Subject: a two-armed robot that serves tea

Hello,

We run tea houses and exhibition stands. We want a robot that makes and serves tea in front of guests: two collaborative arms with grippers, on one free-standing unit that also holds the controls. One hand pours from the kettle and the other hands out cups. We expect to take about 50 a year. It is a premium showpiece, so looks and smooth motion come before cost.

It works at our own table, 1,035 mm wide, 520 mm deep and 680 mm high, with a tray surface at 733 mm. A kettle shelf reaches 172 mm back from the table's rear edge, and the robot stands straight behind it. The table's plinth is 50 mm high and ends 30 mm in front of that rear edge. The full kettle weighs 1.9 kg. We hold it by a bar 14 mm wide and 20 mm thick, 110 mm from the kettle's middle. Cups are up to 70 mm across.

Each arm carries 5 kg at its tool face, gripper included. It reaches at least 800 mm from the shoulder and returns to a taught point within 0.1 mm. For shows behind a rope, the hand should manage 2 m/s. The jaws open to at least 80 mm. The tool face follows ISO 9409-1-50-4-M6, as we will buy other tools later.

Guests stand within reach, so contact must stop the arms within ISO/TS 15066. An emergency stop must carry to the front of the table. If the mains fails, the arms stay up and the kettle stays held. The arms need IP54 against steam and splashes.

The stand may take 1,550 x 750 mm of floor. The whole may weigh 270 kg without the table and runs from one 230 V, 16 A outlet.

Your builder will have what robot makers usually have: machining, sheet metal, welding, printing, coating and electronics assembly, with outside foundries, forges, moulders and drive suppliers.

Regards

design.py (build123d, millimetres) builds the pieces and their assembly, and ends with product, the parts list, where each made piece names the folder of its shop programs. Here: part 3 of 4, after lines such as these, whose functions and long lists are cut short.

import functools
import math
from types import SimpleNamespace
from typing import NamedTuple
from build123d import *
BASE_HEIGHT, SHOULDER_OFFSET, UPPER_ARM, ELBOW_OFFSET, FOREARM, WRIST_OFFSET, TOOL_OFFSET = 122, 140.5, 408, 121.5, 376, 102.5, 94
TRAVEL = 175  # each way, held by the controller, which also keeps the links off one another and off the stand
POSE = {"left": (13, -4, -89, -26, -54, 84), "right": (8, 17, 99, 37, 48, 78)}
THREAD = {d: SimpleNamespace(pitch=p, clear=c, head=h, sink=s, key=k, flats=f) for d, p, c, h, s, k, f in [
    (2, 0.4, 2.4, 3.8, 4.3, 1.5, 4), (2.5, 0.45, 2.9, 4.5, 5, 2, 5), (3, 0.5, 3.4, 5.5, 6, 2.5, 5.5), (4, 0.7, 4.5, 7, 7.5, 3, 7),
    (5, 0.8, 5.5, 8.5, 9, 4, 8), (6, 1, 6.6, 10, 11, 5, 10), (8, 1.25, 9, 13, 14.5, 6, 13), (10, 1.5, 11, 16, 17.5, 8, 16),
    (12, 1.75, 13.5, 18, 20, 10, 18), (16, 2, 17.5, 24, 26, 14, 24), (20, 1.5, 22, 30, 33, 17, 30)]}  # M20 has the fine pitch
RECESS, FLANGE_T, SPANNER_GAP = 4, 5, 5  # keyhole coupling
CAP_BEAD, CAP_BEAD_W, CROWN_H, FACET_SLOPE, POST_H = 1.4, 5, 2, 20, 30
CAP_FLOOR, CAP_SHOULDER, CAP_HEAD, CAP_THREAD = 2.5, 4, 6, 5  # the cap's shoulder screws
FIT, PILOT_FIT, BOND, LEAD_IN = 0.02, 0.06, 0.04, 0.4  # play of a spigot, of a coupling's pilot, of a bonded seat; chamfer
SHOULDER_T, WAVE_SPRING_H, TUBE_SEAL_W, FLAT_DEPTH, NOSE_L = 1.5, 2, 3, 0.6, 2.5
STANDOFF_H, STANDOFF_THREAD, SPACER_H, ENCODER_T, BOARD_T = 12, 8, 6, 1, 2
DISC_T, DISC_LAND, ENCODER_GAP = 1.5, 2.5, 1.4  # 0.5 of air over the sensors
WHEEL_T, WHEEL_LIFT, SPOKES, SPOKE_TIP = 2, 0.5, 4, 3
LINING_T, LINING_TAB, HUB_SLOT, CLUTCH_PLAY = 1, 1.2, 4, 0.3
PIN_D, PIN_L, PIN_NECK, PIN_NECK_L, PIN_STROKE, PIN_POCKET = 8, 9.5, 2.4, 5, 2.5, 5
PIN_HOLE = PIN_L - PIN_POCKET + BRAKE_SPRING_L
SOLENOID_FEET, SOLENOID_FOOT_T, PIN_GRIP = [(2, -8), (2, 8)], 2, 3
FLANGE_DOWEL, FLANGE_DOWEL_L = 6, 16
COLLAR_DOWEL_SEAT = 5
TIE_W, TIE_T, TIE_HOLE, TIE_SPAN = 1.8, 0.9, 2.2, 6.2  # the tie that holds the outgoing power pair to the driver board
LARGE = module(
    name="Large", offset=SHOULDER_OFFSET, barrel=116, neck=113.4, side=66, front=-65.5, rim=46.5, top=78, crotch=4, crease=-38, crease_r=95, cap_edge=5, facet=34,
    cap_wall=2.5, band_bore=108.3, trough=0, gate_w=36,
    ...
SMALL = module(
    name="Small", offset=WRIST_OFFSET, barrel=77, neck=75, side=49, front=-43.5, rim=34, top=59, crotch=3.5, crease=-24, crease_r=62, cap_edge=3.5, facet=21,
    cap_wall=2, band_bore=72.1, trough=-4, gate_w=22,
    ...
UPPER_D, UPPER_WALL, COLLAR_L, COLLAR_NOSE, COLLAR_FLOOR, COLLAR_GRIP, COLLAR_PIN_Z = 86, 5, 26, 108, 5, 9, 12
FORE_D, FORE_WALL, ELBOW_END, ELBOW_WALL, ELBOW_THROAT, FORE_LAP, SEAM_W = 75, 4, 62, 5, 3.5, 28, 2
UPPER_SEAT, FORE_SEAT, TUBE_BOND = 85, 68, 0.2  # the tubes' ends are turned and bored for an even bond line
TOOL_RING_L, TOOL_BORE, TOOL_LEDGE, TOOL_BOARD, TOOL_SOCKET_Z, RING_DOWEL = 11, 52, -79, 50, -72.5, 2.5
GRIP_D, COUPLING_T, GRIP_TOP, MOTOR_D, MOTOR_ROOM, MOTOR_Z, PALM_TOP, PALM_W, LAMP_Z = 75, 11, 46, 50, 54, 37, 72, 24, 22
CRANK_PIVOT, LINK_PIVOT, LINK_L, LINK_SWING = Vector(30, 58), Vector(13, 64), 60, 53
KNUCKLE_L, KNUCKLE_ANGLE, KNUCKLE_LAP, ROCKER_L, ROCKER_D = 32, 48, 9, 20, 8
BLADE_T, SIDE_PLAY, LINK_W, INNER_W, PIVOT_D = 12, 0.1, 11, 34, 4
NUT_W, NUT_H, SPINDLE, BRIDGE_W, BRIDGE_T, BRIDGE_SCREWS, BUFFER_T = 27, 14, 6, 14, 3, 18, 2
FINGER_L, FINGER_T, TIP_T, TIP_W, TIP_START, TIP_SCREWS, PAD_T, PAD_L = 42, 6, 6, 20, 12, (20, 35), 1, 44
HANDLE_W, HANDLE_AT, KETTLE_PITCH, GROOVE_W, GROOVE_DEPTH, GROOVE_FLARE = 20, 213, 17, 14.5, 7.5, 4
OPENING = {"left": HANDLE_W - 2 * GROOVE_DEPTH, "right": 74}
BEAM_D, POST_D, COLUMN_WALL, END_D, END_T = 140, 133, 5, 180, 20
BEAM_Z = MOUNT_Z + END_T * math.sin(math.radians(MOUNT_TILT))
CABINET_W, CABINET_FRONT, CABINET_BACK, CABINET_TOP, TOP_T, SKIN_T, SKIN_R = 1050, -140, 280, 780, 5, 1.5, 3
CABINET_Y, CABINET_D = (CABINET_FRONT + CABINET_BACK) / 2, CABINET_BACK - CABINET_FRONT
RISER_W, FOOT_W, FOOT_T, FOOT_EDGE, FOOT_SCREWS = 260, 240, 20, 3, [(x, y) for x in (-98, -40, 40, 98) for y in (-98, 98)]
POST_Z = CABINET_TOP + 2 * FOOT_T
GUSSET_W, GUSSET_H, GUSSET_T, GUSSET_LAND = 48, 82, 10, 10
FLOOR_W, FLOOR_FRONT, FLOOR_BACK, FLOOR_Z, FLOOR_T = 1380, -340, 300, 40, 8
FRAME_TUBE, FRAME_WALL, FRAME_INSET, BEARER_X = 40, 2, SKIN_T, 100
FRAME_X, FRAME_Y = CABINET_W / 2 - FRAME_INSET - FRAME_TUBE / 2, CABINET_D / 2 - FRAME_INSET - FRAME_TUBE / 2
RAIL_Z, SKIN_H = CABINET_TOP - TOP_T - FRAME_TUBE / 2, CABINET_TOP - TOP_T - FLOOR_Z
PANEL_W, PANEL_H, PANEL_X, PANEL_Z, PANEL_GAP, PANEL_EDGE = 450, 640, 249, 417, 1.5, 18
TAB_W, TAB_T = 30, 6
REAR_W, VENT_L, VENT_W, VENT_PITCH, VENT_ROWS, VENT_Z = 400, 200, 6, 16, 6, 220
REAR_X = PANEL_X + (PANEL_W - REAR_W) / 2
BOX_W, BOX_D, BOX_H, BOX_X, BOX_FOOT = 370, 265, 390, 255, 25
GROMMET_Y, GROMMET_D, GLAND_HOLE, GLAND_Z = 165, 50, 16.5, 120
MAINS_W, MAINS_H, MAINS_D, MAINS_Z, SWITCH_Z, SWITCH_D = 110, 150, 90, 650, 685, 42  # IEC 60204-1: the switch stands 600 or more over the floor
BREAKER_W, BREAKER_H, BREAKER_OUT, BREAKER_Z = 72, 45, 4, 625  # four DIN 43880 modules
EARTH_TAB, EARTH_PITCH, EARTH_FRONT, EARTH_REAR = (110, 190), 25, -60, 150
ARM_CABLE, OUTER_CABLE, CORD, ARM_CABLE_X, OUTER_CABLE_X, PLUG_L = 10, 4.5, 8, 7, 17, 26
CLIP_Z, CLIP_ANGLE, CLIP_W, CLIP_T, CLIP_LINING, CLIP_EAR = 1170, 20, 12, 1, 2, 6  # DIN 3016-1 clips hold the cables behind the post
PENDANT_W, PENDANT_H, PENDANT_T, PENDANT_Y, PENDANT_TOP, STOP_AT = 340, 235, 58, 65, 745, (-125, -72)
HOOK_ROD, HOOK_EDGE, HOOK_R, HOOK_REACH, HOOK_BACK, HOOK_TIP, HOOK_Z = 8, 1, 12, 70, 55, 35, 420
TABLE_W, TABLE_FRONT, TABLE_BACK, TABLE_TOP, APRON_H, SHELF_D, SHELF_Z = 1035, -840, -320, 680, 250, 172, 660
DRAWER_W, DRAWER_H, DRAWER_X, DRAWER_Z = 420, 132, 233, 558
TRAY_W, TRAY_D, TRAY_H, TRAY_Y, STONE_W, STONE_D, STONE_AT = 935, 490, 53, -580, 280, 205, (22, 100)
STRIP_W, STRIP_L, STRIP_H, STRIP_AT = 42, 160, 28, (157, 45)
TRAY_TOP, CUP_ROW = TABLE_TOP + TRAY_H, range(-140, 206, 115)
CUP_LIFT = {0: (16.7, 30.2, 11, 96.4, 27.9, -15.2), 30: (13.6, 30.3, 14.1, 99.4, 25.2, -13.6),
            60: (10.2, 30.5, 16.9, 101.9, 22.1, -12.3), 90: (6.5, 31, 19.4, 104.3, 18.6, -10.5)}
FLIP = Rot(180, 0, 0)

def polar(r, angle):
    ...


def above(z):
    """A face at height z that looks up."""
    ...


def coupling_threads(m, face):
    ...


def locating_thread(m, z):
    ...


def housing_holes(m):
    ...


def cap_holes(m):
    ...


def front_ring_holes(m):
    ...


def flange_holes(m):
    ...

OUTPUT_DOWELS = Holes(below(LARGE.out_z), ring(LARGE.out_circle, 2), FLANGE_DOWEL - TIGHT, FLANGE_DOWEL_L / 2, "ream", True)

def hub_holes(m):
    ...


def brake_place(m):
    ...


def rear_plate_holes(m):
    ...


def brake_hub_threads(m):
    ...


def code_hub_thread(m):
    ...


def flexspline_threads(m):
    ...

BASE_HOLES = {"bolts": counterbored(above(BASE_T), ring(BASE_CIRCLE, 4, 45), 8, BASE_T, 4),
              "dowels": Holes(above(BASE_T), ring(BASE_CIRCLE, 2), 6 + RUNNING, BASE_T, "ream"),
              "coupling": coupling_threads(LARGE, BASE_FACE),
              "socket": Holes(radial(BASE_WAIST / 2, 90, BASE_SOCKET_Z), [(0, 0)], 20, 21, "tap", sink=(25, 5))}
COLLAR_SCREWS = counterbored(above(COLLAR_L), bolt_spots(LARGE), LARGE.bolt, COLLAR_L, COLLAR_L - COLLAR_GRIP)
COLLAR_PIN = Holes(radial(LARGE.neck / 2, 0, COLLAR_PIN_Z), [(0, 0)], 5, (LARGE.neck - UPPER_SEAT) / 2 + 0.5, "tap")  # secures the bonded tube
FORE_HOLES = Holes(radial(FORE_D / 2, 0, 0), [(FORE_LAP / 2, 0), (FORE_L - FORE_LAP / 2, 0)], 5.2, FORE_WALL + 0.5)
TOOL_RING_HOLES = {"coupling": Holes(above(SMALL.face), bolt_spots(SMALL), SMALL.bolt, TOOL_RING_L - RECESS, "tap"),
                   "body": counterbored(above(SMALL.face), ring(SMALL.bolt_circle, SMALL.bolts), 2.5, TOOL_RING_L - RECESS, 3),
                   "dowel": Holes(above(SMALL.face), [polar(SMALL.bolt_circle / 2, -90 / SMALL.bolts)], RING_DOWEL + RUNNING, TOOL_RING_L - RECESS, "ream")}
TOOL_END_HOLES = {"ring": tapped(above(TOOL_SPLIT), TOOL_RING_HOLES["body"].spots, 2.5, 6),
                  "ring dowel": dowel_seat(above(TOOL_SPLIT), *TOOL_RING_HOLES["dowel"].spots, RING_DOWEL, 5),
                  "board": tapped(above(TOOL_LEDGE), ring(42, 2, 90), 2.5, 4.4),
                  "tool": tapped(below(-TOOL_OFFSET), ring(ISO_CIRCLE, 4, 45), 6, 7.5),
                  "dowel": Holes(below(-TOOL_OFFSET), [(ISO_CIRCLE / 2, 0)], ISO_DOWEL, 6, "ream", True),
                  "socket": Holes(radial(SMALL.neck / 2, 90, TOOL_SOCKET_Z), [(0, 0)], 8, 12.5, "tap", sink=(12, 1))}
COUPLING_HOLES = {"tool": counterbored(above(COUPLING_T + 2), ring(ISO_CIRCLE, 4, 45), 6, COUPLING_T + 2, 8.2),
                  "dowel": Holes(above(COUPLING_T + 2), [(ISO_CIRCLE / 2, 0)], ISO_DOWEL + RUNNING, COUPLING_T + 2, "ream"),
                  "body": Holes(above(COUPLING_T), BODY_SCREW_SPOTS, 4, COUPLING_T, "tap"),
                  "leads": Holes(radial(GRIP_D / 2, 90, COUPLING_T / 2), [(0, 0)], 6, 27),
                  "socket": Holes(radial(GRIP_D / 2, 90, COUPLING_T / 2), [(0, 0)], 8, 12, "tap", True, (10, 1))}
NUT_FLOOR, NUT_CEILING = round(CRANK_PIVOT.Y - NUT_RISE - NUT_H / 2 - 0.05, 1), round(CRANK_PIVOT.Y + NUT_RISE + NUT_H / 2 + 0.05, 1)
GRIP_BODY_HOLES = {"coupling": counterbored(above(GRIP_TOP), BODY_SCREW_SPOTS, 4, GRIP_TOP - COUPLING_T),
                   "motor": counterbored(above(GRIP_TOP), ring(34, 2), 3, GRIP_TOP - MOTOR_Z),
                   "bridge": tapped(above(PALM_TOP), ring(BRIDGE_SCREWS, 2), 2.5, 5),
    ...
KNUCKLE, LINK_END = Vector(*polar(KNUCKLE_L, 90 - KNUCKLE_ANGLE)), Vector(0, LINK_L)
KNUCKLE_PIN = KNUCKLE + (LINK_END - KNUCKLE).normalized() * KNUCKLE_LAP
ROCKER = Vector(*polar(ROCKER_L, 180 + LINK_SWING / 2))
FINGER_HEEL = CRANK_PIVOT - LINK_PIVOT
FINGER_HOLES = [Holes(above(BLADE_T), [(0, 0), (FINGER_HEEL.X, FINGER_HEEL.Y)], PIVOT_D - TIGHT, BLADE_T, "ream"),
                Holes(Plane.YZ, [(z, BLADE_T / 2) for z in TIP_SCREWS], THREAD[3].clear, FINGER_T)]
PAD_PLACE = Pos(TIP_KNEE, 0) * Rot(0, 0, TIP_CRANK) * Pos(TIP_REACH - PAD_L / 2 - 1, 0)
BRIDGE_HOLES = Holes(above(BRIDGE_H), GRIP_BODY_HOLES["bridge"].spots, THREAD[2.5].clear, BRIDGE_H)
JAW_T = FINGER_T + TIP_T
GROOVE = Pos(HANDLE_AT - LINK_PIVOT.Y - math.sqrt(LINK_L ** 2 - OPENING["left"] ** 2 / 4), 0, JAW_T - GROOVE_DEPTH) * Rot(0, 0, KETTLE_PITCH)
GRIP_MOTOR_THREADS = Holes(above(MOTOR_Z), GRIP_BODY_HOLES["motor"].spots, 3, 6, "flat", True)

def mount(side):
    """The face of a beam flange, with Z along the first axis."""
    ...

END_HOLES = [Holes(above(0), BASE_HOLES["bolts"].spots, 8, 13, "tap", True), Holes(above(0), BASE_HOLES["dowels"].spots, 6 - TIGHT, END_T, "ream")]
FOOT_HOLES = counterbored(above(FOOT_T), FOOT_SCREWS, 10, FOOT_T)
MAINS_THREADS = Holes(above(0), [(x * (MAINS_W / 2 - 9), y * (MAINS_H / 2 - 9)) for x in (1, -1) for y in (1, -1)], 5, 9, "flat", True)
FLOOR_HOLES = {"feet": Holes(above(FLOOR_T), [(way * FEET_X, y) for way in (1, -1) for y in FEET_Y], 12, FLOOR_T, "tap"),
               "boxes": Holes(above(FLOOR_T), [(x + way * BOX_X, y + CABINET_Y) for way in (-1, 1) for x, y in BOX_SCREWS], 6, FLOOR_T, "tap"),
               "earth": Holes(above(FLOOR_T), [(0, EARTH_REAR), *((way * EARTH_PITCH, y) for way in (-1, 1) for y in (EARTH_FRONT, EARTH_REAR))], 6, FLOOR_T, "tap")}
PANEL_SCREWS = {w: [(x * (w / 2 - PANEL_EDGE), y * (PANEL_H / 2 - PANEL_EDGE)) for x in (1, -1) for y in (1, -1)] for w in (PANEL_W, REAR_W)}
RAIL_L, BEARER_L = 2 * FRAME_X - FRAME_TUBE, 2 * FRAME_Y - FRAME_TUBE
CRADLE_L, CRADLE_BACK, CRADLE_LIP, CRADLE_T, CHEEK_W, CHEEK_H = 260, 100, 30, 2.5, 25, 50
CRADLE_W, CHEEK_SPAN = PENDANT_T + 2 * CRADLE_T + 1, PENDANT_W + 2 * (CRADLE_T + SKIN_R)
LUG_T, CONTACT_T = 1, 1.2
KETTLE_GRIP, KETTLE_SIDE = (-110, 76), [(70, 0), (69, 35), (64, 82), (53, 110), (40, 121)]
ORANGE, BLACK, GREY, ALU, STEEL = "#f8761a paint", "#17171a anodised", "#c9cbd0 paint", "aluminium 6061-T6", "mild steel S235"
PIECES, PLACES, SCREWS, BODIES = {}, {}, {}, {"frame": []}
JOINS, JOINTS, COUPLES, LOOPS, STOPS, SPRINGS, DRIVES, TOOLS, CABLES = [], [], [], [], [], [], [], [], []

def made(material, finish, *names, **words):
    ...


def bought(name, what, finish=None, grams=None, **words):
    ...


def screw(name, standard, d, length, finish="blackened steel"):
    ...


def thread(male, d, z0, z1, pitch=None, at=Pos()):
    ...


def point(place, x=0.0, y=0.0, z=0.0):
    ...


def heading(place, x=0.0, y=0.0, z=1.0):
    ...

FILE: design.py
def list_module(m, gear, motor, bearing, **grams):
    n = m.name
    made("aluminium A356", ORANGE, f"{n} housing")
    made("PC-ABS", "#1d1d20 plastic", f"{n} cap")
    made(ALU, BLACK, f"{n} front ring", f"{n} output flange")
    made(ALU, "aluminium", f"{n} rear plate", f"{n} code hub")
    made("stainless steel 303", "stainless steel", f"{n} tube hub")
    made("stainless steel 304", "stainless steel", f"{n} wire tube")
    made("PA6", "white plastic", f"{n} wire bush")
    made("foam", "black rubber", f"{n} gasket")  # closed-cell EPDM, self-adhesive
    made("alloy steel 42CrMo4", "steel", f"{n} rotor shaft")
    made("steel C45", "blackened steel", f"{n} brake hub")
    made("alloy steel X3NiCoMoTi18-9-5", "steel", f"{n} brake wheel")  # maraging steel, aged after cutting
    made("phosphor bronze", "bronze", f"{n} friction washer")
    made("FR4", "#137a3a plastic", f"{n} driver board", f"{n} encoder board")
    made("acetal (POM)", "black plastic", f"{n} sliding ring", flexible=True)
    made("rubber NBR", "black rubber", f"{n} band")
    bought(f"{n} circular spline", gear, "steel", grams["spline"], material="steel")
    bought(f"{n} flexspline", gear, "steel", grams["cup"], material="steel", threads=[thread(False, m.out_screw, 0, 2 - m.race_w, at=s) for s in flexspline_threads(m).seats()])
    bought(f"{n} wave generator", gear, "steel", grams["wave"], material="steel")
    bought(f"{n} stator", motor, "copper", grams["stator"], material="steel")
    bought(f"{n} rotor", motor, "steel", grams["rotor"], material="steel")
    bought(f"{n} bearing inner", bearing)
    bought(f"{n} bearing outer", bearing)
    for part in ("inner", "outer"):
        bought(f"{n} tube bearing {part}", f"sealed ball bearing {m.tube}x{m.tube_seat}x{m.tube_bearing_w}", "steel", grams["tube_bearing"] / 2, material="steel")
    bought(f"{n} oil seal", f"radial shaft seal {m.seal_bore}x{m.seal}x{m.seal_w} NBR", "black rubber", m.seal_w - 1, material="rubber NBR")
    bought(f"{n} tube seal", f"radial shaft seal {m.tube}x{m.tube_seat}x{TUBE_SEAL_W} NBR", "black rubber", 1, material="rubber NBR")
    bought(f"{n} wave spring", f"wave spring washer for a {m.bearing} mm bore, 3 mm free, 40 N", "steel", 1, material="spring steel")
    bought(f"{n} clutch spring", f"nested wave spring for a {m.clutch_bore} mm shaft, 3.5 mm free, {m.clutch_newtons} N at {WAVE_SPRING_H} mm", "steel", 2, material="spring steel")
    bought(f"{n} bearing circlip", f"circlip without lugs, {m.clip_w} x {m.clip_t}, for a {m.bearing} mm bore", "steel", grams["circlip"], material="spring steel", flexible=True)
    bought(f"{n} clutch circlip", f"circlip without lugs, {m.clip_w} x {m.clip_t}, for a {m.clutch_bore} mm shaft", "steel", grams["circlip"], material="spring steel", flexible=True)
    bought(f"{n} code disc", f"axial magnetic nonius disc {m.disc_bore}x{m.disc}x{DISC_T}, {m.pole_pairs} and {m.pole_pairs - 1} pole pairs", "dark grey plastic", grams["disc"], material="steel")
    bought(f"{n} coupling screw", f"hexagon screw M{m.bolt}x{m.bolt_l} 8.8 with captive washer {m.washer}x{m.washer_t}", "blackened steel", grams["screw"], material="steel",
           threads=[thread(True, m.bolt, 0, -m.bolt_reach)])
    bought(f"{n} lead tie", f"cable tie {TIE_W} x {100 if m is LARGE else 71}", "white plastic", 0.1, material="PA6", flexible=True)
    bought(f"{n} dowel", f"ISO2338 {m.dowel}x{m.dowel_l}")
    screw(f"{n} gear screw", "ISO4762", m.gear_screw, m.gear_screw_l)
    screw(f"{n} plate screw", "ISO4762", m.plate_screw, 12)
    screw(f"{n} flange screw", "ISO4762", m.out_screw, m.out_screw_l)


def list_pieces():
    list_module(LARGE, "high-torque long-cup strain wave reducer size 25, 107 x 52 mm, 120:1, with crossed roller bearing, 140 N m highest average, 217 repeated peak, 395 momentary",
                "frameless brushless motor 85 x 23 mm, 48 V 470 W, 1.5 N m at 3000 rpm, 11 A, 17 A peak", "BEARING 6805",
                spline=900, cup=380, wave=200, stator=550, rotor=155, tube_bearing=3.4, disc=10, circlip=3.5, screw=2)
    list_module(SMALL, "short-cup strain wave reducer size 17, 100:1, with crossed roller bearing, 27 N m highest average, 37 repeated peak, 71 momentary",
                "frameless brushless motor 50 mm, 48 V 120 W, 0.32 N m at 3000 rpm, 3 A, 6 A peak", "BEARING 6802",
                spline=250, cup=115, wave=55, stator=135, rotor=45, tube_bearing=1, disc=5, circlip=1.2, screw=1)
    made("steel C45", "steel", "Brake pin")
    made("spring steel", "steel", "Brake spring")
    solenoid = "open-frame push solenoid 12 V 1 W, 144 ohms, holds 4 N; pulsed at 48 V 16 W (6% duty) it starts with 1.3 N at 2.5 mm"
    bought("Brake solenoid", solenoid, "zinc steel", 9, material="steel")
    bought("Solenoid plunger", solenoid, "steel", 1, material="steel")
    for name, d, height, finish, grams in (("Board standoff", 2.5, STANDOFF_H, "brass", 2), ("Cap post", 3, POST_H, "chrome", 6)):
        bought(name, f"hexagon standoff M{d}x{height}, male-female", finish, grams, material="brass",
               threads=[thread(True, d, 0, -2 * d), thread(False, d, height, height - STANDOFF_THREAD)])
    bought("Board spacer", f"nylon spacer 2.7x5x{SPACER_H}", "white plastic", 0.1, material="PA6")
    screw("Board screw", "ISO4762", 2.5, 16, "stainless steel")
    screw("Brake hub screw", "ISO4026", 3, 5)
    screw("Code hub screw", "ISO4026", 2.5, 2.5)
    screw("Small screw", "ISO4762", 2, 6, "stainless steel")
    screw("Locating screw", "ISO4762", 2, 4)
    bought("Cap screw", f"socket shoulder screw {CAP_SHOULDER}x{CAP_FLOOR}, M3x{CAP_THREAD}, with a dry nylon locking patch", "blackened steel", 1, material="steel",
           threads=[thread(True, 3, -CAP_FLOOR, -CAP_FLOOR - CAP_THREAD)])
    bought("Flange dowel", f"ISO2338 {FLANGE_DOWEL}x{FLANGE_DOWEL_L}")

    made(ALU, BLACK, "Base", "Arm collar", "Forearm fitting", "Tool ring", "Tool end")
    made(ALU, ORANGE, "Upper arm tube", "Forearm tube")
    made("aluminium A356", ORANGE, "Elbow")
    made("FR4", "#137a3a plastic", "Tool board")
    bought("Seam ring", f"square-section sealing ring {FORE_SEAT}x{FORE_D}x{SEAM_W + 0.4} NBR", "black rubber", 2, material="rubber NBR")
    bought("Base socket", "circular panel connector M20x1.5, 5 poles, 60 V 35 A, keyed", "chrome", 35, material="brass", threads=[thread(True, 20, 0, -14, 1.5)])
    bought("Base plug", "circular cable plug, 5 poles, 60 V 35 A, keyed, push-pull", "black plastic", 40, material="brass")
    bought("Dust cap", "dust cap on a chain, for the circular connector", "chrome", 8, material="aluminium")
    bought("Tool socket", "M8 panel connector, 8 poles, with knurled cap", "chrome", 8, material="brass", threads=[thread(True, 8, 0, -10, 1)])
    screw("Base bolt", "ISO4762", 8, 20)
    screw("Collar screw", "ISO4762", 4, 16)
    screw("Collar set screw", "ISO4026", 5, 16)
    screw("Forearm set screw", "ISO4026", 5, 10, ORANGE)
    screw("Tool ring screw", "ISO4762", 2.5, 10, "stainless steel")
    screw("Tool board screw", "ISO4762", 2.5, 6, "stainless steel")
    bought("Base dowel", "ISO2338 6x16")
    bought("Tool dowel", "ISO2338 6x12")
    bought("Tool ring dowel", f"ISO2338 {RING_DOWEL}x10")

    made(ALU, BLACK, "Gripper coupling", "Gripper body", "Palm bridge", "Cranked fingertip")
    made("aluminium 7075-T6", BLACK, "Outer link", "Inner link", "Finger", "Straight fingertip", "Mirrored fingertip")
    made("steel C45", "blackened steel", "Crank")
    made("phosphor bronze", "bronze", "Gripper nut")
    made("silicone", "black rubber", "Finger pad", "Handle pad")  # bonded with silicone adhesive on a primer
    made("rubber NBR", "black rubber", "Nut buffer")
    motor = "brushless gear motor 24 V 30 W with M6x1 lead screw, encoder and RS485 driver, 1200 rpm, 0.22 N m, 0.75 N m peak"
    bought("Gripper motor", motor, "steel", 260, material="steel", threads=[thread(False, 3, 0, -6, at=s) for s in GRIP_MOTOR_THREADS.seats()])
    bought("Gripper spindle", motor, "steel", 15, material="steel", threads=[thread(True, SPINDLE, NUT_CEILING - 1, MOTOR_Z + 2)])
    bought("Gripper lamp", "LED panel lamp 5 mm, red, 24 V 0.2 W, with resistor", "#ff2040 plastic", 1, material="PC")
    bought("Gripper socket", "M8 panel connector, 4 poles, 60 V 4 A, keyed", "chrome", 5, material="brass", threads=[thread(True, 8, 0, -9, 1), thread(True, 8, 2, 8, 1)])
    bought("Gripper plug", "M8 cable plug, 4 poles, 60 V 4 A, keyed", "black plastic", 6, material="TPU", threads=[thread(False, 8, 2, 8.5, 1)])
    bought("Link pin", f"ISO2338 {PIVOT_D}x{PALM_W}")
    bought("Palm pin", f"ISO2338 {PIVOT_D}x10")
    bought("Finger pin", f"ISO2338 {PIVOT_D}x32")
    screw("Gripper bolt", "ISO4762", 6, 12)
    screw("Gripper body screw", "ISO4762", 4, 40)
    screw("Gripper motor screw", "ISO4762", 3, 10)
    screw("Palm bridge screw", "ISO4762", 2.5, 12)
    screw("Fingertip screw", "ISO7380", 3, 12, "stainless steel")

    made(STEEL, GREY, "Beam", "Post", "End flange", "Foot plate", "Riser plate", "Gusset", "Cabinet top", "Floor plate", "Frame upright", "Frame rail", "Frame bearer", "Panel tab", "Cord hook")
    made("steel DC01", GREY, "Cabinet shell", "Cabinet back", "Access panel", "Rear panel", "Pendant cradle")
    bought("Levelling foot", "levelling foot M12x40, 50 mm pad", "zinc steel", 160, material="steel", threads=[thread(True, 12, FLOOR_Z + 14, 14)])
    bought("Foot nut", "ISO4035 M12")
    bought("Control box", "robot control box 230 V, with 48 V 1500 W and 24 V 4 A supplies, precharge, brake shunt, computer and two-channel safety relay with 0.5 s off-delay", "#303236 paint", 15000, material="steel")
    mains = "mains distribution unit 230 V 16 A with two-pole switch, fuse, residual-current breaker and brass mounting inserts"
    bought("Mains unit", mains, "light grey plastic", 900, material="PC", threads=[thread(False, MAINS_THREADS.d, 0, -MAINS_THREADS.depth, at=s) for s in MAINS_THREADS.seats()])
    bought("Breaker cover", mains, "clear", 12, material="PC")
    bought("Main switch knob", mains, "#d01818 plastic", 10, material="PC")
    bought("Contact washer", "serrated contact washer M6", "zinc steel", 1, material="steel")
    bought("Earth tab", "earthing tab 6.3 x 0.8 for stud welding", "copper", 1, material="steel")
    bought("Earth lug", "ring cable lug M6, 1.5 mm2", "chrome", 1, material="copper")
    bought("Top grommet", f"split rubber strain relief grommet for five cables and a {GROMMET_D} mm hole", "black rubber", 20, material="rubber")
    bought("Cable gland", "cable gland M16x1.5, grips 5 to 10 mm", "black plastic", 8, material="PA6", threads=[thread(True, 16, 0, -8, 1.5)])
    bought("Gland nut", "lock nut M16x1.5 for a cable gland", "black plastic", 2, material="PA6", threads=[thread(False, 16, 0, 6, 1.5)])
    pendant = "teach pendant 24 V 12 W with touch screen, two-channel emergency stop and 4 m cord"
    bought("Pendant", pendant, "#d8412c plastic", 1300, material="ABS")
    bought("Pendant face", pendant, "black plastic", 470, material="ABS")
    bought("Stop button", pendant, "#d01818 plastic", 30, material="ABS")
    bought("Upper arm tie", "cable tie 2.5 x 370", "white plastic", 1, material="PA6", flexible=True)
    bought("Forearm tie", "cable tie 2.5 x 300", "white plastic", 1, material="PA6", flexible=True)
    bought("Arm cable clip", f"rubber-lined P-clip DIN 3016-1, {CLIP_W} wide, for a {ARM_CABLE} mm cable", "zinc steel", 5, material="steel")
    bought("Gripper cable clip", f"rubber-lined P-clip DIN 3016-1, {CLIP_W} wide, for a {OUTER_CABLE} mm cable", "zinc steel", 3, material="steel")
    screw("Column bolt", "ISO4762", 10, 25, "zinc steel")
    screw("Floor screw", "ISO4762", 6, 10, "zinc steel")
    screw("Panel screw", "ISO7380", 5, 8, "stainless steel")

    for name, what, finish, grams, material in [
            ("Table", "tea table", "#9a4a12 paint", 32000, "oak"), ("Drawer", "drawer of the tea table", "#92440f paint", 2200, "oak"),
            ("Tray", "grooved tea tray", "#6e2216 paint", 14000, "rosewood"), ("Tray stone", "stone inlay of the tea tray", "#565c52 paint", 1500, "stone"),
            ("Bowl cup", "porcelain tea bowl", "white plastic", 40, "porcelain"), ("Tall cup", "porcelain aroma cup", "white plastic", 40, "porcelain"),
            ("Coaster", "bamboo coaster", "#d8944a paint", 15, "bamboo"), ("Dish", "porcelain leaf dish", "white plastic", 80, "porcelain"),
            ("Scoop", "porcelain leaf scoop", "white plastic", 35, "porcelain"),
            ("Strainer", "porcelain strainer stand", "white plastic", 90, "porcelain"), ("Pitcher", "porcelain pitcher", "white plastic", 180, "porcelain"),
            ("Clay pot", "clay teapot", "#3a241e paint", 190, "ceramic"), ("Glass pot", "glass teapot", "clear", 300, "glass"),
            ("Utensil holder", "holder with tea utensils", "#241512 paint", 250, "rosewood"), ("Heater", "kettle stand", "black plastic", 900, "ABS"),
            ("Tap", "kettle stand", "chrome", 60, "steel"), ("Socket strip", "the kettle stand's socket strip", "white plastic", 180, "PC"),
            ("Kettle", "steel kettle 1.2 l", "chrome", 480, "steel"), ("Kettle handle", "steel kettle 1.2 l", "black plastic", 50, "PP"),
            ("Kettle foot", "steel kettle 1.2 l", "black plastic", 110, "PP"), ("Kettle knob", "steel kettle 1.2 l", "black plastic", 5, "PP")]:
        bought(name, what, finish, grams, material=material, prop=True)


# ======== Where each copy goes, what it is joined to, and in which order

def put(piece, body, *places):
    """Lists copies of a piece on a body, and gives their names."""
    names = []
    for place in places:
        PLACES.setdefault(piece, []).append(place)
        names.append(f"{piece}-{len(PLACES[piece])}")
    BODIES.setdefault(body, []).extend(names)
    return names


def join(kind, these, those):
    JOINS.extend([a, b, kind] for a in these for b in those)


class Steps(list):
    def fit(self, names, way=None, travel=40, **words):
        self.append({"put": names, **({"from": way, "travel": travel} if way else {}), **words})
        return names

    def each(self, piece, body, places, travel=40):
        """Copies that each come in along their own axis."""
        return [self.fit(put(piece, body, place), heading(place), travel)[0] for place in places]

    def screws(self, piece, body, place, holes, lift=0.0):
        seats = [place * seat for seat in holes.seats(lift)]
        return self.fit(put(piece, body, *seats), heading(seats[0]), SCREWS[piece][2] + holes.sink[1] + 2 if piece in SCREWS else 40)

    def screws_from_aside(self, piece, body, place, holes, aside, lift=0.0):
        """Screws that are brought to their axes from the side; aside gives those moves for each seat."""
        for seat in (place * seat for seat in holes.seats(lift)):
            travel = (SCREWS[piece][2] if piece in SCREWS else 8) + holes.sink[1] + 8
            self.fit(put(piece, body, seat), path=[[v * travel for v in heading(seat)], *map(list, aside(seat.position))])

    def group(self, name, steps, way, travel, **words):
        self.append({"group": name, "steps": steps})
        self.fit(["@" + name], way, travel, **words)


def build_rotor(m, name, case, case_body):
    """The rotor with its bearings, rear plate and slip clutch. It is built on the bench, where each bearing is pressed by its tight ring."""
    n, s, body, wheel_body = m.name, Steps(), f"{name} rotor", f"{name} clutch"
    rear, front, at = heading(case), heading(case, z=-1), lambda z: case * Pos(0, 0, z)
    bearing = lambda z: put(f"{n} bearing inner", body, at(z)) + put(f"{n} bearing outer", case_body, at(z))
    shaft = s.fit(put(f"{n} rotor shaft", body, case))
    magnets = s.fit(put(f"{n} rotor", body, case), rear, 70)
    join("glue", magnets, shaft)
    join("press", s.fit(bearing(m.bearing_z), front)[:1], shaft)
    shield = Steps()
    shield.fit(put(f"{n} rear plate", case_body, case))
    join("press", shield.fit(bearing(m.rear_z), front)[:1], shaft)
    shield.fit(put(f"{n} bearing circlip", case_body, case), front)
    s.group(f"{name} end shield", shield, rear, 40)

    clutch = Steps()
    hub = clutch.fit(put(f"{n} brake hub", body, case))
    clutch.fit(put(f"{n} friction washer", body, at(m.wheel_z + WHEEL_T)), front)
    wheel = clutch.fit(put(f"{n} brake wheel", wheel_body, at(m.wheel_z)), front)
    washer = clutch.fit(put(f"{n} friction washer", body, at(m.wheel_z - LINING_T)), front)
    for piece in ("clutch spring", "clutch circlip"):
        clutch.fit(put(f"{n} {piece}", body, case), front)
    join("glue", clutch.fit(put(f"{n} code disc", body, at(m.discs[0])), rear), hub)
    s.group(wheel_body, clutch, rear, 40)
    for holes, tip in zip(brake_hub_threads(m), (m.track / 2 - FLAT_DEPTH, (m.track - FIT) / 2)):
        s.screws("Brake hub screw", body, case, holes, tip + SCREWS["Brake hub screw"][2] - m.collar / 2)
    JOINTS.append({"name": body, "type": "hinge", "on": case_body, "moves": body, "at": point(case), "axis": rear})
    JOINTS.append({"name": wheel_body, "type": "hinge", "on": body, "moves": wheel_body, "at": point(at(m.wheel_z)), "axis": rear, "holds_by": washer + wheel})
    return SimpleNamespace(steps=s, body=body, shaft=shaft, magnets=magnets, hub=hub)


def build_module(m, name, case, out, case_body, out_body, outlet):
    """A joint module without its cap. case and out are the places of its housing and of its output flange; outlet is the terminal of its own power pair."""
    n, s = m.name, Steps()
    rear, front, reach = heading(case), heading(case, z=-1), m.barrel + 30
    plate_holes, brake = rear_plate_holes(m), case * brake_place(m)

    shell = s.fit(put(f"{n} housing", case_body, case))
    join("press", s.screws(f"{n} dowel", case_body, case, housing_holes(m)["gear dowel"], -m.dowel_l / 2), shell)
    stator = s.fit(put(f"{n} stator", case_body, case), rear, reach)
    join("glue", stator, shell)
    s.fit(put(f"{n} wave spring", case_body, case), rear, reach)
    rotor, steady = build_rotor(m, name, case, case_body), case * Pos(0, 0, m.shaft_end)
    rings = put(f"{n} tube bearing outer", rotor.body, steady) + put(f"{n} tube bearing inner", out_body, steady)
    join("press", rotor.steps.fit(rings, rear)[:1], rotor.hub)
    # The rotor slides in on a mandrel through its bore, which keeps the magnets off the stator.
    s.group(rotor.body, rotor.steps, rear, reach)
    s.screws(f"{n} plate screw", case_body, case, plate_holes["housing"])
    join("press", s.fit(put(f"{n} oil seal", case_body, case), front, 50), shell)

    plug = Steps()
    wave = plug.fit(put(f"{n} wave generator", rotor.body, case))
    join("press", plug.fit(put(f"{n} tube seal", rotor.body, case), front), wave)
    s.group(f"{name} wave generator", plug, front, 40)
    join("press", wave, rotor.shaft)  # warmed to 90 C, with the shaft's rear end on an anvil; retaining compound seals the flat
    unit, cup = Steps(), put(f"{n} flexspline", out_body, out)
    unit.fit(put(f"{n} circular spline", case_body, case) + cup)
    if m is LARGE:  # on the bench, with an anvil inside the cup, so that the crossed rollers take no load
        join("press", unit.screws("Flange dowel", out_body, out, OUTPUT_DOWELS, -OUTPUT_DOWELS.depth), cup)
    s.group(f"{name} gear unit", unit, front, 40)
    s.fit(put(f"{n} front ring", case_body, case), front)
    s.screws(f"{n} gear screw", case_body, case, front_ring_holes(m))
    flange = s.fit(put(f"{n} output flange", out_body, out), front)  # its face is degreased and dry; only its spigot is sealed against the gear's grease
    s.screws(f"{n} flange screw", out_body, out, flange_holes(m)["gear"])
    guard = Steps()
    hub = guard.fit(put(f"{n} tube hub", out_body, out))
    tube = guard.fit(put(f"{n} wire tube", out_body, out), rear)
    join("press", tube, hub)
    join("press", guard.fit(put(f"{n} wire bush", out_body, out * Pos(0, 0, m.face - NOSE_L + m.tube_end) * FLIP), front), hub + tube)
    s.group(f"{name} wire guard", guard, front, reach + 10)
    s.screws("Small screw", out_body, out, hub_holes(m))  # the hub goes on with a non-setting sealant against the gear's grease

    pin_body, spring_seat = f"{name} brake", brake * Pos(0, 0, -PIN_HOLE)
    spring = s.fit(put("Brake spring", case_body, spring_seat), rear)
    latch = Steps()
    solenoid = latch.fit(put("Brake solenoid", case_body, brake) + put("Solenoid plunger", pin_body, brake))
    join("press", latch.fit(put("Brake pin", pin_body, brake), front), solenoid[1:])
    s.group(pin_body, latch, rear, 40)
    s.screws("Small screw", case_body, case, plate_holes["solenoid"], SOLENOID_FOOT_T)
    s.screws("Board standoff", case_body, case, plate_holes["standoffs"])
    s.fit(put(f"{n} encoder board", case_body, case * Pos(0, 0, m.encoder_z + ENCODER_T) * FLIP), rear)
    dial = Steps()
    carrier = dial.fit(put(f"{n} code hub", out_body, case))
    join("glue", dial.fit(put(f"{n} code disc", out_body, case * Pos(0, 0, m.discs[1] + DISC_T) * FLIP), front), carrier)
    s.group(f"{name} output disc", dial, rear, 40)
    s.screws("Code hub screw", out_body, case, code_hub_thread(m))
    s.screws("Cap post", case_body, case, plate_holes["posts"])
    s.screws("Board spacer", case_body, case, plate_holes["standoffs"], STANDOFF_H + ENCODER_T)
    driver, board_at = Steps(), case * Pos(0, 0, m.board_z)
    board = driver.fit(put(f"{n} driver board", case_body, board_at))
    tie = f"{'Large' if outlet is LARGE.terminals['power out'] else 'Small'} lead tie"
    join("tie", driver.fit(put(tie, case_body, board_at * outlet.place * Pos(outlet.tie, 0)), in_place="tied"), board)
    s.group(f"{name} driver", driver, rear, 40)
    s.screws("Board screw", case_body, case, plate_holes["standoffs"], m.board_z + BOARD_T - m.deck)
    join("press", s.fit(put(f"{n} wire bush", out_body, out), rear), tube)
    # Still on the bench, the module's four leads go down the tube one at a time with their bare crimp contacts, and the plug housings are clipped on beyond the hub.
    # The leads then stay with the module, so no plug passes the tube when a module is changed.

    JOINTS.append({"name": pin_body, "type": "slide", "on": case_body, "moves": pin_body, "at": point(brake), "axis": rear, "range": [0, PIN_STROKE], "holds_by": solenoid})
    STOPS.extend({"joint": pin_body, "at": at, "between": solenoid} for at in (0, PIN_STROKE))
    SPRINGS.append({"copy": spring[0], "from": [case_body, point(spring_seat)], "to": [pin_body, point(brake, z=PIN_POCKET - PIN_L)]})
    DRIVES.append({"joint": name, "by": stator + rotor.magnets, "rated": m.rated, "peak": m.peak, "speed": m.speed, "brake": True})
    return SimpleNamespace(m=m, name=name, steps=s, shell=shell, case=case, out=out, case_body=case_body, out_body=out_body, outlet=outlet, gear=wave + cup, coupling=out * Pos(0, 0, m.face))


def stand_screws(steps, m, face, body):
    steps.screws(f"{m.name} coupling screw", body, face, coupling_threads(m, above(0)), FLANGE_T)


def twist_on(steps, name, group, m, face, body, way):
    """Closes a keyhole coupling. way is 1 if the flange is brought to the screws, and -1 if the screws are brought to the flange."""
    steps.group(name, group, heading(face, z=way), 20, turn={"at": point(face), "axis": heading(face), "angle": -way * m.twist})
    steps.screws("Locating screw", body, face, locating_thread(m, 0))
    for piece in ("sliding ring", "band"):
        steps.fit(put(f"{m.name} {piece}", body, face * Pos(0, 0, RECESS)), in_place="opened")

def build_gripper(side, tool, hand):
    s, jaws, name, out = Steps(), [], f"{side} gripper", heading(tool)
    palm = tool * Rot(0, 0, 180 * (side == "left"))
    swing = math.degrees(math.asin(OPENING[side] / 2 / LINK_L))
    nut_z = CRANK_PIVOT.Y + ROCKER_L * math.sin(math.radians(swing - LINK_SWING / 2))
    reach, cranked = Vector(*polar(LINK_L, 90 - swing)), side == "right"
    body = s.fit(put("Gripper body", hand, palm))
    join("glue", s.each("Gripper lamp", hand, [palm * GRIP_BODY_HOLES["lamp"].seats()[0]]), body)
    motor = s.fit(put("Gripper motor", hand, palm) + put("Gripper spindle", f"{side} spindle", palm), heading(palm, z=-1), 80)
    s.screws("Gripper motor screw", hand, palm, GRIP_BODY_HOLES["motor"])
    nut = s.fit(put("Gripper nut", f"{side} nut", palm * Pos(0, 0, nut_z)), out)
    stop, bridge_at = Steps(), palm * Pos(0, 0, PALM_TOP)
    bridge = stop.fit(put("Palm bridge", hand, bridge_at))
    buffer = stop.fit(put("Nut buffer", hand, palm * Pos(0, 0, NUT_CEILING)), heading(palm, z=-1))
    join("glue", buffer, bridge)
    s.group(f"{side} palm bridge", stop, out, 20)
    s.screws("Palm bridge screw", hand, bridge_at, BRIDGE_HOLES)
    JOINTS.append({"name": name, "type": "slide", "on": hand, "moves": f"{side} nut", "at": point(palm, z=nut_z), "axis": out,
                   "range": [round(NUT_FLOOR + NUT_H / 2 - nut_z, 2), round(NUT_CEILING - NUT_H / 2 - nut_z, 2)]})
    STOPS.extend({"joint": name, "at": at, "between": nut + other} for at, other in zip(JOINTS[-1]["range"], (body, buffer)))
    JOINTS.append({"name": f"{side} spindle", "type": "hinge", "on": hand, "moves": f"{side} spindle", "at": point(palm, z=MOTOR_Z), "axis": out})
    COUPLES.append({"follows": f"{side} spindle", "drive": name, "ratio": -360 / THREAD[SPINDLE].pitch, "between": motor[1:] + nut})
    # The M6 screw locks itself at an efficiency of 0.23, and gives 48 N a jaw, 165 N at peak current.
    DRIVES.append({"joint": name, "by": motor, "rated": 315, "peak": 1080, "speed": 20})
    for k in (1, 2):
        flat = palm * Rot(0, 0, 180 * (k - 1)) * Plane.YZ.location
        crank_body, link_body, finger_body = (f"{side} {what} {k}" for what in ("crank", "inner link", "finger"))
        crank_at, link_at = (flat * Pos(v) * Rot(0, 0, -swing) for v in (CRANK_PIVOT, LINK_PIVOT))
        finger_at, across = flat * Pos(LINK_PIVOT + reach), heading(flat)
        pin = lambda on, place: s.fit(put("Link pin", on, place * Pos(0, 0, -PALM_W / 2)), across, 30)
        crank = s.fit(put("Crank", crank_body, crank_at * Pos(0, 0, -BLADE_T / 2)), path=[[6 * v for v in heading(flat, 1, 0, 0)], [35 * v for v in heading(flat, 1, 0.3, 0)]])
        join("press", pin(hand, crank_at), body)
        outer_at = crank_at * Plane(KNUCKLE, x_dir=LINK_END - KNUCKLE, z_dir=(0, 0, 1)).location
        s.fit(put("Outer link", crank_body, outer_at * Pos(0, 0, -PALM_W / 2)), heading(outer_at, 1, 0, 0))
        for v in (KNUCKLE, KNUCKLE_PIN):
            join("press", pin(crank_body, crank_at * Pos(v)), crank)
        s.fit(put("Inner link", link_body, link_at * Rot(0, 0, 90) * Pos(0, 0, -INNER_W / 2)), out)
        for turn in (Pos(), FLIP):
            join("press", s.each("Palm pin", hand, [link_at * turn * Pos(0, 0, INNER_W / 2 - 10.5)], 15), body)
        finger = s.fit(put("Finger", finger_body, finger_at * Pos(0, 0, -BLADE_T / 2)), out)
        join("press", pin(finger_body, finger_at * Pos(FINGER_HEEL)), finger)
        join("press", s.fit(put("Finger pin", finger_body, finger_at * Pos(0, 0, -16)), across), finger)
        way = 1 if k == 1 else -1
        middle = way * (LINK_PIVOT.X + reach.X - FINGER_T - TIP_T / 2)
        tip_at = palm * Plane((0, middle - TIP_T / 2, LINK_PIVOT.Y + reach.Y), x_dir=(0, 0, 1), z_dir=(0, 1, 0)).location
        jaw, inward = Steps(), heading(tip_at, z=-way)
        if cranked:
            tip = put("Cranked fingertip", finger_body, tip_at)
            pad = put("Finger pad", finger_body, tip_at * PAD_PLACE * Pos(0, 0, -PAD_T if k == 1 else TIP_T))
        else:
            tip_at *= Pos(0, 0, JAW_T) * FLIP if k == 1 else Pos(0, 0, -FINGER_T)
            tip = put("Mirrored fingertip" if k == 1 else "Straight fingertip", finger_body, tip_at)
            pad = put("Handle pad", finger_body, tip_at * GROOVE * Rot(0, 0, -2 * KETTLE_PITCH * (k == 1)))
        jaw.fit(tip)
        join("glue", jaw.fit(pad, inward), tip)
        jaws.append(SimpleNamespace(name=f"{side} jaw {k}", steps=jaw, outward=[-v for v in inward], body=finger_body, finger=finger_at * Pos(0, 0, -BLADE_T / 2)))
        for on, moves, place in ((hand, crank_body, crank_at), (hand, link_body, link_at), (link_body, finger_body, finger_at)):
            JOINTS.append({"name": moves, "type": "hinge", "on": on, "moves": moves, "at": point(place), "axis": across})
        LOOPS.append({"between": [f"{side} nut", crank_body], "type": "slot", "at": point(crank_at * Pos(ROCKER)), "axis": across, "along": heading(flat, 1, 0, 0)})
        LOOPS.append({"between": [finger_body, crank_body], "at": point(finger_at * Pos(FINGER_HEEL)), "axis": across})
    return s, palm, jaws


def screw_on(order, jaws):
    for jaw in jaws:
        order.screws("Fingertip screw", jaw.body, jaw.finger, FINGER_HOLES[1])


def build_arm(side, order, flange):
    """One arm, from the base outward. Its screws go in with medium threadlocker, which cures before the caps go on. The caps' own screws go in dry, as it would crack PC-ABS."""
    q, at = POSE[side], mount(side)
    links = ["frame", *(f"{side} {what}" for what in ("shoulder", "upper arm", "forearm", "wrist 1", "wrist 2", "hand"))]
    on_side = lambda m, case: case * m.side_face.location * Pos(0, 0, -m.face)
    on_output = lambda m, out: out * Pos(0, 0, m.face) * m.side_face.location.inverse()
    out1 = at * Pos(0, 0, BASE_HEIGHT)
    case1 = out1 * Rot(0, 0, q[0])
    out2 = on_side(LARGE, case1)
    case2 = out2 * Rot(0, 0, q[1])
    case3 = case2 * Pos(UPPER_ARM, 0, 0) * Rot(0, 0, 180)
    out3 = case3 * Rot(0, 0, 180 + q[2])
    elbow_at = out3 * Pos(0, 0, -ELBOW_OFFSET)
    case4 = elbow_at * Pos(FOREARM, 0, 0) * Rot(0, 180, 0)
    out4 = case4 * Rot(0, 0, q[3])
    case5 = on_output(SMALL, out4)
    out5 = case5 * Rot(0, 0, q[4])
    case6 = on_output(SMALL, out5)
    out6 = case6 * Rot(0, 0, q[5])
    tool = out6 * Pos(0, 0, -TOOL_OFFSET) * FLIP

    joints = []
    for k, (case, out) in enumerate(((case1, out1), (case2, out2), (case3, out3), (case4, out4), (case5, out5), (case6, out6))):
        m, name, carried = LARGE if k < 3 else SMALL, f"{side} J{k + 1}", k < 2  # the first two modules ride on their own outputs
        JOINTS.append({"name": name, "type": "hinge", "on": links[k], "moves": links[k + 1], "at": point(case, z=m.gear_z), "axis": heading(case),
                       "range": [-TRAVEL - q[k], TRAVEL - q[k]]})
        joints.append(build_module(m, name, case, out, links[k + carried], links[k + 1 - carried], m.terminals["wrist out" if k == 2 else "power out"]))
        COUPLES.append({"follows": f"{name} rotor", "drive": name, "ratio": m.ratio if carried else -m.ratio, "between": joints[k].gear, "unit": True})
    j1, j2, j3, j4, j5, j6 = joints

    base_at = at * Rot(0, 0, 180 * (side == "left"))
    join("press", order.screws("Base dowel", "frame", at, END_HOLES[1], -9), flange)
    order.fit(put("Base", "frame", base_at), heading(at))
    order.screws("Base bolt", "frame", base_at, BASE_HOLES["bolts"])
    socket_at = base_at * BASE_HOLES["socket"].seats()[0]
    socket = order.each("Base socket", "frame", [socket_at])
    join("press", order.each("Base plug", "frame", [socket_at]), socket)  # its push-pull latch holds it
    for j in (j1, j2):
        stand_screws(order, LARGE, j.coupling, j.out_body)
        twist_on(order, j.name, j.steps, LARGE, j.coupling, j.out_body, 1)

    upper, body, along = Steps(), links[2], heading(case2, 1, 0, 0)
    ends = [case * LARGE.side_face.location for case in (case2, case3)]
    tube = upper.fit(put("Upper arm tube", body, ends[0] * Pos(0, 0, COLLAR_FLOOR)))
    for j, end in zip((j2, j3), ends):  # both collars are bonded in a jig that holds them by their dowel holes, so that J3 is parallel to J2
        join("press", j.steps.screws("Large dowel", body, j.case, housing_holes(LARGE)["collar dowel"], -COLLAR_DOWEL_SEAT), j.shell)
        join("glue", upper.fit(put("Arm collar", body, end), heading(end, z=-1)), tube)
        upper.screws("Collar set screw", body, end, COLLAR_PIN, -2)
    collar_screws = lambda end: order.screws_from_aside("Collar screw", body, end, COLLAR_SCREWS, lambda seat: [(seat - Vector(point(end, z=COLLAR_GRIP))) * 2])
    order.group(body, upper, along, 20)
    collar_screws(ends[0])
    order.group(j3.name, j3.steps, along, 20)
    collar_screws(ends[1])

    fore, body, along = Steps(), links[3], heading(elbow_at, 1, 0, 0)
    mouth, wrist_face = elbow_at * Plane((ELBOW_END, 0, 0), x_dir=(0, 0, 1), z_dir=(1, 0, 0)).location, case4 * SMALL.side_face.location
    elbow = fore.fit(put("Elbow", body, elbow_at))
    fore.fit(put("Seam ring", body, mouth), along)
    tube = fore.fit(put("Forearm tube", body, mouth * Pos(0, 0, SEAM_W)), along)
    join("glue", tube, elbow + fore.fit(put("Forearm fitting", body, wrist_face), along))
    fore.screws("Forearm set screw", body, mouth * Pos(0, 0, SEAM_W), FORE_HOLES, -0.1)
    stand_screws(fore, LARGE, j3.coupling, body)
    twist_on(order, body, fore, LARGE, j3.coupling, body, -1)
    for j, face in ((j4, wrist_face), (j5, j4.coupling), (j6, j5.coupling)):
        stand_screws(j.steps, SMALL, face, j.case_body)
        twist_on(order, j.name, j.steps, SMALL, face, j.case_body, -1)

    end, hand, inward = Steps(), links[6], heading(out6)
    tool_end = end.fit(put("Tool end", hand, out6))
    end.fit(put("Tool board", hand, out6 * Pos(0, 0, TOOL_LEDGE)), inward)
    end.screws("Tool board screw", hand, out6, TOOL_END_HOLES["board"], BOARD_T)
    end.screws("Tool socket", hand, out6, TOOL_END_HOLES["socket"])
    join("press", end.screws("Tool ring dowel", hand, out6, TOOL_END_HOLES["ring dowel"], -TOOL_END_HOLES["ring dowel"].depth), tool_end)
    end.fit(put("Tool ring", hand, out6), inward)
    end.screws("Tool ring screw", hand, out6, TOOL_RING_HOLES["body"])
    stand_screws(end, SMALL, j6.coupling, hand)
    twist_on(order, f"{side} tool end", end, SMALL, j6.coupling, hand, -1)
    TOOLS.append({"on": tool_end[0], "at": point(tool), "payload_kg": 5})
    for j in joints:
        join("glue", order.fit(put(f"{j.m.name} gasket", j.case_body, j.case * j.m.rim_plane.location), heading(j.case), 50), j.shell)
        order.fit(put(f"{j.m.name} cap", j.case_body, j.case), heading(j.case), 50)
        order.screws_from_aside("Cap screw", j.case_body, j.case, cap_holes(j.m), lambda _: [Vector(heading(j.case, 0, 1, 0)) * 250] * (j is j2))

    join("press", order.screws("Tool dowel", hand, out6, TOOL_END_HOLES["dowel"], -TOOL_END_HOLES["dowel"].depth), tool_end)
    order.fit(put("Gripper coupling", hand, tool), heading(tool))
    order.screws("Gripper bolt", hand, tool, COUPLING_HOLES["tool"])
    for piece in ("Gripper socket", "Gripper plug"):
        order.screws(piece, hand, tool, COUPLING_HOLES["socket"])
    gripper, palm, jaws = build_gripper(side, tool, hand)
    order.group(f"{side} gripper", gripper, heading(tool), 15)
    order.screws("Gripper body screw", hand, palm, GRIP_BODY_HOLES["coupling"])
    if side == "right":
        for jaw in jaws:
            order.group(jaw.name, jaw.steps, heading(tool), 40)
        screw_on(order, jaws)

    ties = [place * Plane((x, 0, 0), x_dir=toward, z_dir=(1, 0, 0)).location
            for place, x, toward in ((case2, 235 if side == "left" else 185, (0, 0, -1)), (elbow_at, 230, (0, 0, 1)))]
    for piece, body, place, tube_name in zip(("Upper arm tie", "Forearm tie"), links[2:], ties, ("Upper arm tube", "Forearm tube")):
        join("tie", order.fit(put(piece, body, place), in_place="tied"), [f"{tube_name}-{len(PLACES[tube_name])}"])
    arm = SimpleNamespace(side=side, links=links, joints=joints, base=base_at, socket=socket_at, elbow=elbow_at, tool=tool, palm=palm, jaws=jaws, ties=ties)
    wire_arm(arm)
    lay_outer_cables(arm, order)
    return arm


def build_stand(order):
    up, down, front, back = [0, 0, 1], [0, 0, -1], [0, -1, 0], [0, 1, 0]
    fixed = lambda piece, *places: put(piece, "frame", *places)
    floor_at, upright = Pos(0, 0, FLOOR_Z - FLOOR_T), Rot(90, 0, 0)
    floor = order.fit(fixed("Floor plate", floor_at))
    # The frame is MIG welded, and its skins are stitch welded to it.
    posts = order.fit(fixed("Frame upright", *(Pos(x * FRAME_X, CABINET_Y + y * FRAME_Y, FLOOR_Z) for y in (-1, 1) for x in (-1, 1))), up)
    rails = order.fit(fixed("Frame rail", *(Pos(-RAIL_L / 2, CABINET_Y + y * FRAME_Y, RAIL_Z) * Rot(0, 90, 0) for y in (-1, 1))), up, 60)
    bearers = order.fit(fixed("Frame bearer", *(Pos(x, CABINET_Y + BEARER_L / 2, RAIL_Z) * upright for x in (-FRAME_X, -BEARER_X, BEARER_X, FRAME_X))), up, 60)
    for these, those in ((posts, floor), (rails[:1], posts[:2]), (rails[1:], posts[2:]), (bearers[:1], posts[::2]), (bearers[3:], posts[1::2]), (bearers[1:3], rails)):
        join("weld", these, those)
    top = order.fit(fixed("Cabinet top", Pos(0, CABINET_Y, CABINET_TOP - TOP_T)), up)
    join("weld", top, rails + bearers[1:3])
    join("weld", order.fit(fixed("Riser plate", Pos(0, 0, CABINET_TOP)), up), top)
    on_the_back = lambda x, z: Pos(x, CABINET_BACK - SKIN_T, z) * Rot(0, 0, 180) * upright
    panels = [Pos(way * PANEL_X, CABINET_FRONT + SKIN_T, PANEL_Z) * upright for way in (-1, 1)]
    rear_panels = [on_the_back(way * REAR_X, PANEL_Z) for way in (-1, 1)]
    tabs = lambda places, width: fixed("Panel tab", *(panel * Pos(x, y, -TAB_T) * Rot(0, 0, 180 * (x < 0)) for panel in places for x, y in PANEL_SCREWS[width]))
    skin, rear_skin = Steps(), Steps()
    shell = skin.fit(fixed("Cabinet shell", Pos(0, CABINET_FRONT, FLOOR_Z)))
    join("weld", skin.fit(tabs(panels, PANEL_W), back), shell)
    sides = [Pos(way * CABINET_W / 2, PENDANT_Y, PENDANT_TOP) * Rot(0, 0, 90 - 90 * way) for way in (-1, 1)]
    cradles = [skin.fit(fixed("Pendant cradle", s * Pos(CRADLE_W / 2, CRADLE_L / 2, -PENDANT_H - CRADLE_T) * upright), heading(s, 1, 0, 0)) for s in sides]
    hooks = [skin.fit(fixed("Cord hook", s * Pos(HOOK_ROD / 2, 0, HOOK_Z - PENDANT_TOP)), heading(s, 1, 0, 0)) for s in sides]
    join("weld", sum(cradles + hooks, []), shell)
    order.group("cabinet skin", skin, front, CABINET_D + 20)
    join("weld", shell, posts)
    wall = rear_skin.fit(fixed("Cabinet back", on_the_back(0, FLOOR_Z)))
    join("weld", rear_skin.fit(tabs(rear_panels, REAR_W), front), wall)
    order.group("rear skin", rear_skin, back, 40)
    join("weld", wall, posts[2:] + rails[1:] + floor)
    feet = FLOOR_HOLES["feet"].spots
    order.fit(fixed("Levelling foot", *(Pos(x, y) for x, y in feet)), down)
    order.fit(fixed("Foot nut", *(Pos(x, y, FLOOR_Z) for x, y in feet)), up)
    order.each("Top grommet", "frame", [Pos(0, GROMMET_Y, CABINET_TOP - TOP_T)])
    to_the_back = Rot(-90, 0, 0)
    glands = [*(Pos(way * CABINET_W / 2, CABINET_Y, GLAND_Z) * Rot(0, 90 * way, 0) for way in (-1, 1)), Pos(0, CABINET_BACK, GLAND_Z) * to_the_back]
    order.each("Cable gland", "frame", glands)
    for nut in (gland * Pos(0, 0, -SKIN_T) * FLIP for gland in glands):
        free = point(nut, z=60)
        order.fit(fixed("Gland nut", nut), path=[[60 * v for v in heading(nut)], [math.copysign(BOX_X, free[0]) - free[0], 0, 100], [0, -CABINET_D - 100, 0]])
    mains_at = on_the_back(0, MAINS_Z)
    order.fit(fixed("Mains unit", mains_at) + fixed("Main switch knob", on_the_back(0, SWITCH_Z) * Pos(0, 0, SKIN_T))
              + fixed("Breaker cover", on_the_back(0, BREAKER_Z) * Pos(0, 0, BREAKER_OUT)), path=[[0, -50, 0], [REAR_X, 0, -50], [0, 200, 0]])
    order.screws("Panel screw", "frame", mains_at, MAINS_THREADS, SKIN_T)
    for piece, z in (("Contact washer", 0), ("Earth lug", CONTACT_T)):
        order.fit(fixed(piece, *(floor_at * seat for seat in FLOOR_HOLES["earth"].seats(z))), path=[[0, 0, 100], [BOX_X, 0, 0], [0, -CABINET_D, 0]])
    to_the_front = lambda seat: [(0, 0, BOX_H + 60), (math.copysign(BOX_X, seat.X) - seat.X, 0, 0), (0, -CABINET_D - 100, 0)]
    order.screws_from_aside("Floor screw", "frame", floor_at, FLOOR_HOLES["earth"], to_the_front, CONTACT_T + LUG_T)
    order.fit(fixed("Control box", *(Pos(way * BOX_X, CABINET_Y, FLOOR_Z) for way in (-1, 1))), path=[[0, 0, 120], [0, -CABINET_D, 0]])
    nearest_opening = lambda seat: [(0, 0, 100), (0, math.copysign(150, seat.Y - CABINET_Y), 0)]
    order.screws_from_aside("Floor screw", "frame", floor_at, FLOOR_HOLES["boxes"], nearest_opening, 3)
    for piece, places, width, outward in (("Access panel", panels, PANEL_W, front), ("Rear panel", rear_panels, REAR_W, back)):
        for side, way, panel in zip(POSE, (-1, 1), places):
            door, stud = Steps(), Pos(way * EARTH_TAB[0], panel.position.Y, EARTH_TAB[1]) * Rot(90 * outward[1], 0, 0)
            sheet = door.fit(fixed(piece, panel))
            join("weld", door.each("Earth tab", "frame", [stud]), sheet)
            order.group(f"{side} {piece.lower()}", door, outward, 40)
        order.fit(fixed("Panel screw", *(panel * Pos(x, y, SKIN_T) for panel in places for x, y in PANEL_SCREWS[width])), outward)
    for way, side, cradle in zip((-1, 1), sides, cradles):
        at = side * Pos(CRADLE_T + 0.5, 0, 0)
        pendant = fixed("Pendant", at) + fixed("Pendant face", at) + fixed("Stop button", at * Pos(PENDANT_T, way * STOP_AT[0], STOP_AT[1] - 12) * Rot(0, 90, 0))
        join("rests", order.fit(pendant, up, 120)[:1], cradle)

    # The column is MIG welded in a fixture.
    column, foot_at = Steps(), Pos(0, 0, POST_Z - FOOT_T)
    foot = column.fit(fixed("Foot plate", foot_at))
    post = column.fit(fixed("Post", Pos(0, 0, POST_Z)), up)
    join("weld", post, foot)
    join("weld", column.fit(fixed("Gusset", *(Rot(0, 0, a) * Pos(POST_D / 2, GUSSET_T / 2, POST_Z) * upright for a in range(0, 360, 90))), up), foot + post)
    beam = column.fit(fixed("Beam", Pos(0, 0, BEAM_Z)), up, 80)
    flanges = column.each("End flange", "frame", [mount(side) for side in POSE])
    join("weld", beam, post + flanges)
    order.group("column", column, up, 40)
    order.screws("Column bolt", "frame", foot_at, FOOT_HOLES)
    return flanges


def lay_table(order, left):
    """The table, the tea set, and the kettle in the left gripper."""
    def stand(piece, on, *places):
        join("rests", names := order.fit(put(piece, "frame", *places), [0, 0, 1], 15), on)
        return names

    table = order.fit(put("Table", "frame", Pos()), [0, -1, 0], 300)
    join("rests", order.fit(put("Drawer", "frame", *(Pos(way * DRAWER_X, TABLE_FRONT + 1, DRAWER_Z - DRAWER_H / 2 - 1.5) for way in (-1, 1))), [0, -1, 0], 400), table)
    tray = stand("Tray", table, Pos(0, TRAY_Y, TABLE_TOP))
    stone = stand("Tray stone", tray, Pos(STONE_AT[0], TRAY_Y + STONE_AT[1], TRAY_TOP - 10))
    for k, x in enumerate(CUP_ROW):
        stand("Bowl cup", stone if k in (1, 2) else tray, Pos(x, -470, TRAY_TOP))
    *others, served = (Pos(x, -610, TRAY_TOP) for x in CUP_ROW)
    stand("Tall cup", tray, *others)
    order.fit(put("Tall cup", "cup", served), [0, 0, 1], 15)
    JOINTS.append({"name": "cup", "type": "slide", "on": "frame", "moves": "cup", "at": point(served), "axis": [0, 0, 1], "range": [0, max(CUP_LIFT)], "loose": True})
    stand("Coaster", tray, *(Pos(x, -715, TRAY_TOP) for x in range(-173, 218, 130)))
    for piece, x, y, turn in (("Pitcher", -300, -548, 0), ("Clay pot", -362, -662, 0), ("Utensil holder", -392, -766, 0), ("Strainer", 382, -446, 0),
                              ("Dish", 400, -715, -10), ("Dish", 403, -565, -10), ("Scoop", 322, -378, 0)):
        stand(piece, tray, Pos(x, y, TRAY_TOP) * Rot(0, 0, turn))
    stand("Glass pot", ["Cabinet top-1"], Pos(228, 215, CABINET_TOP) * Rot(0, 0, 180))
    strip_at = Pos(*STRIP_AT, CABINET_TOP)
    stand("Socket strip", ["Cabinet top-1"], strip_at)
    heater_at = Pos(45, TABLE_BACK + SHELF_D / 2, SHELF_Z)
    join("rests", order.fit(put("Heater", "frame", heater_at) + put("Tap", "frame", heater_at * Pos(58, 0, 100)), [0, 0, 1], 100)[:1], table)
    cable(6, "black", via("frame", strip_at, (0, -STRIP_L / 2, STRIP_H / 2, 0, -1, 0), (0, CABINET_FRONT - STRIP_AT[1], 7, 0, -1, -0.4)), via("frame", heater_at, (112, 58, 100, 0, 0, -1)))
    at = left.palm * Pos(0, 0, HANDLE_AT) * Plane(Vector(), x_dir=(0, 0, 1), z_dir=(1, 0, 0)).location * Rot(0, -KETTLE_PITCH, 0) * Pos(-KETTLE_GRIP[0], 0, -KETTLE_GRIP[1])
    kettle = [put(piece, "left finger 1", at)[0] for piece in ("Kettle handle", "Kettle", "Kettle foot", "Kettle knob")]
    held = Steps()
    held.fit(kettle)
    for jaw in left.jaws:
        held.group(jaw.name, jaw.steps, jaw.outward, 20)
    order.group("kettle in the jaws", held, heading(left.palm, 1, 0, 0), 60)
    screw_on(order, left.jaws)


# ======== Cables

def via(body, place, *spots):
    """Points of a cable as (x, y, z) or (x, y, z, dx, dy, dz), given in a place's coordinates."""
    return [[body, point(place, *s[:3]), *([heading(place, *s[3:])] if s[3:] else [])] for s in spots]


def backwards(points):
    return [[body, at, *([-v for v in way] for way in ways)] for body, at, *ways in reversed(points)]


def cable(d, colour, *runs):
    CABLES.append({"d": d, "finish": f"{colour} {'rubber' if colour == 'black' else 'plastic'}", "through": sum(runs, [])})


# Colour, socket, pole, and lane (the place of the wire in the bundle)
WIRES = [("red", "power", 1, (1, 1)), ("black", "power", -1, (-1, 1)), ("blue", "bus", 1, (1, -1)), ("white", "bus", -1, (-1, -1))]
BUS_WIRE, BUS_PITCH, BUS_PLUG_H, ENTRY_H = 1.1, 2, 8, 2.5  # ENTRY_H: a side-entry block's mouth over the board
TOOL_POWER_PITCH, TOOL_POWER_MOUTH = 3.96, 8.5  # JST VH side-entry header: its pitch, and its plug's back from its middle
TOOL_LOOP = {"power": (20, -66.5, 0), "bus": (16, -64.5, 180)}  # radius, height and first angle of the service loops in the tool end


def earth_end(way, y):
    return way * EARTH_PITCH, y + 16, FLOOR_Z + CONTACT_T + LUG_T, 0, -0.5, -1


def out_of_socket(m, name, pole, along):
    """A bus wire rises from its pad, and stays straight to the top of its plug. along is the axis of the socket's row of poles."""
    spot = list(m.sockets[name])
    spot[along] += pole * BUS_PITCH / 2
    return [(*spot, m.board_z + BOARD_T + z, 0, 0, 1) for z in (0, BUS_PLUG_H)]


def out_of_terminal(j, terminal, pole, *onward):
    """A wire leaves a screw block by its mouth. Its onward points are measured from the block, with X along that way."""
    place = j.case * Pos(0, 0, j.m.board_z + BOARD_T) * terminal.place
    return via(j.case_body, place, *((x, pole * terminal.pitch / 2, ENTRY_H, 1, 0, 0) for x in (0, terminal.pitch)), *onward)
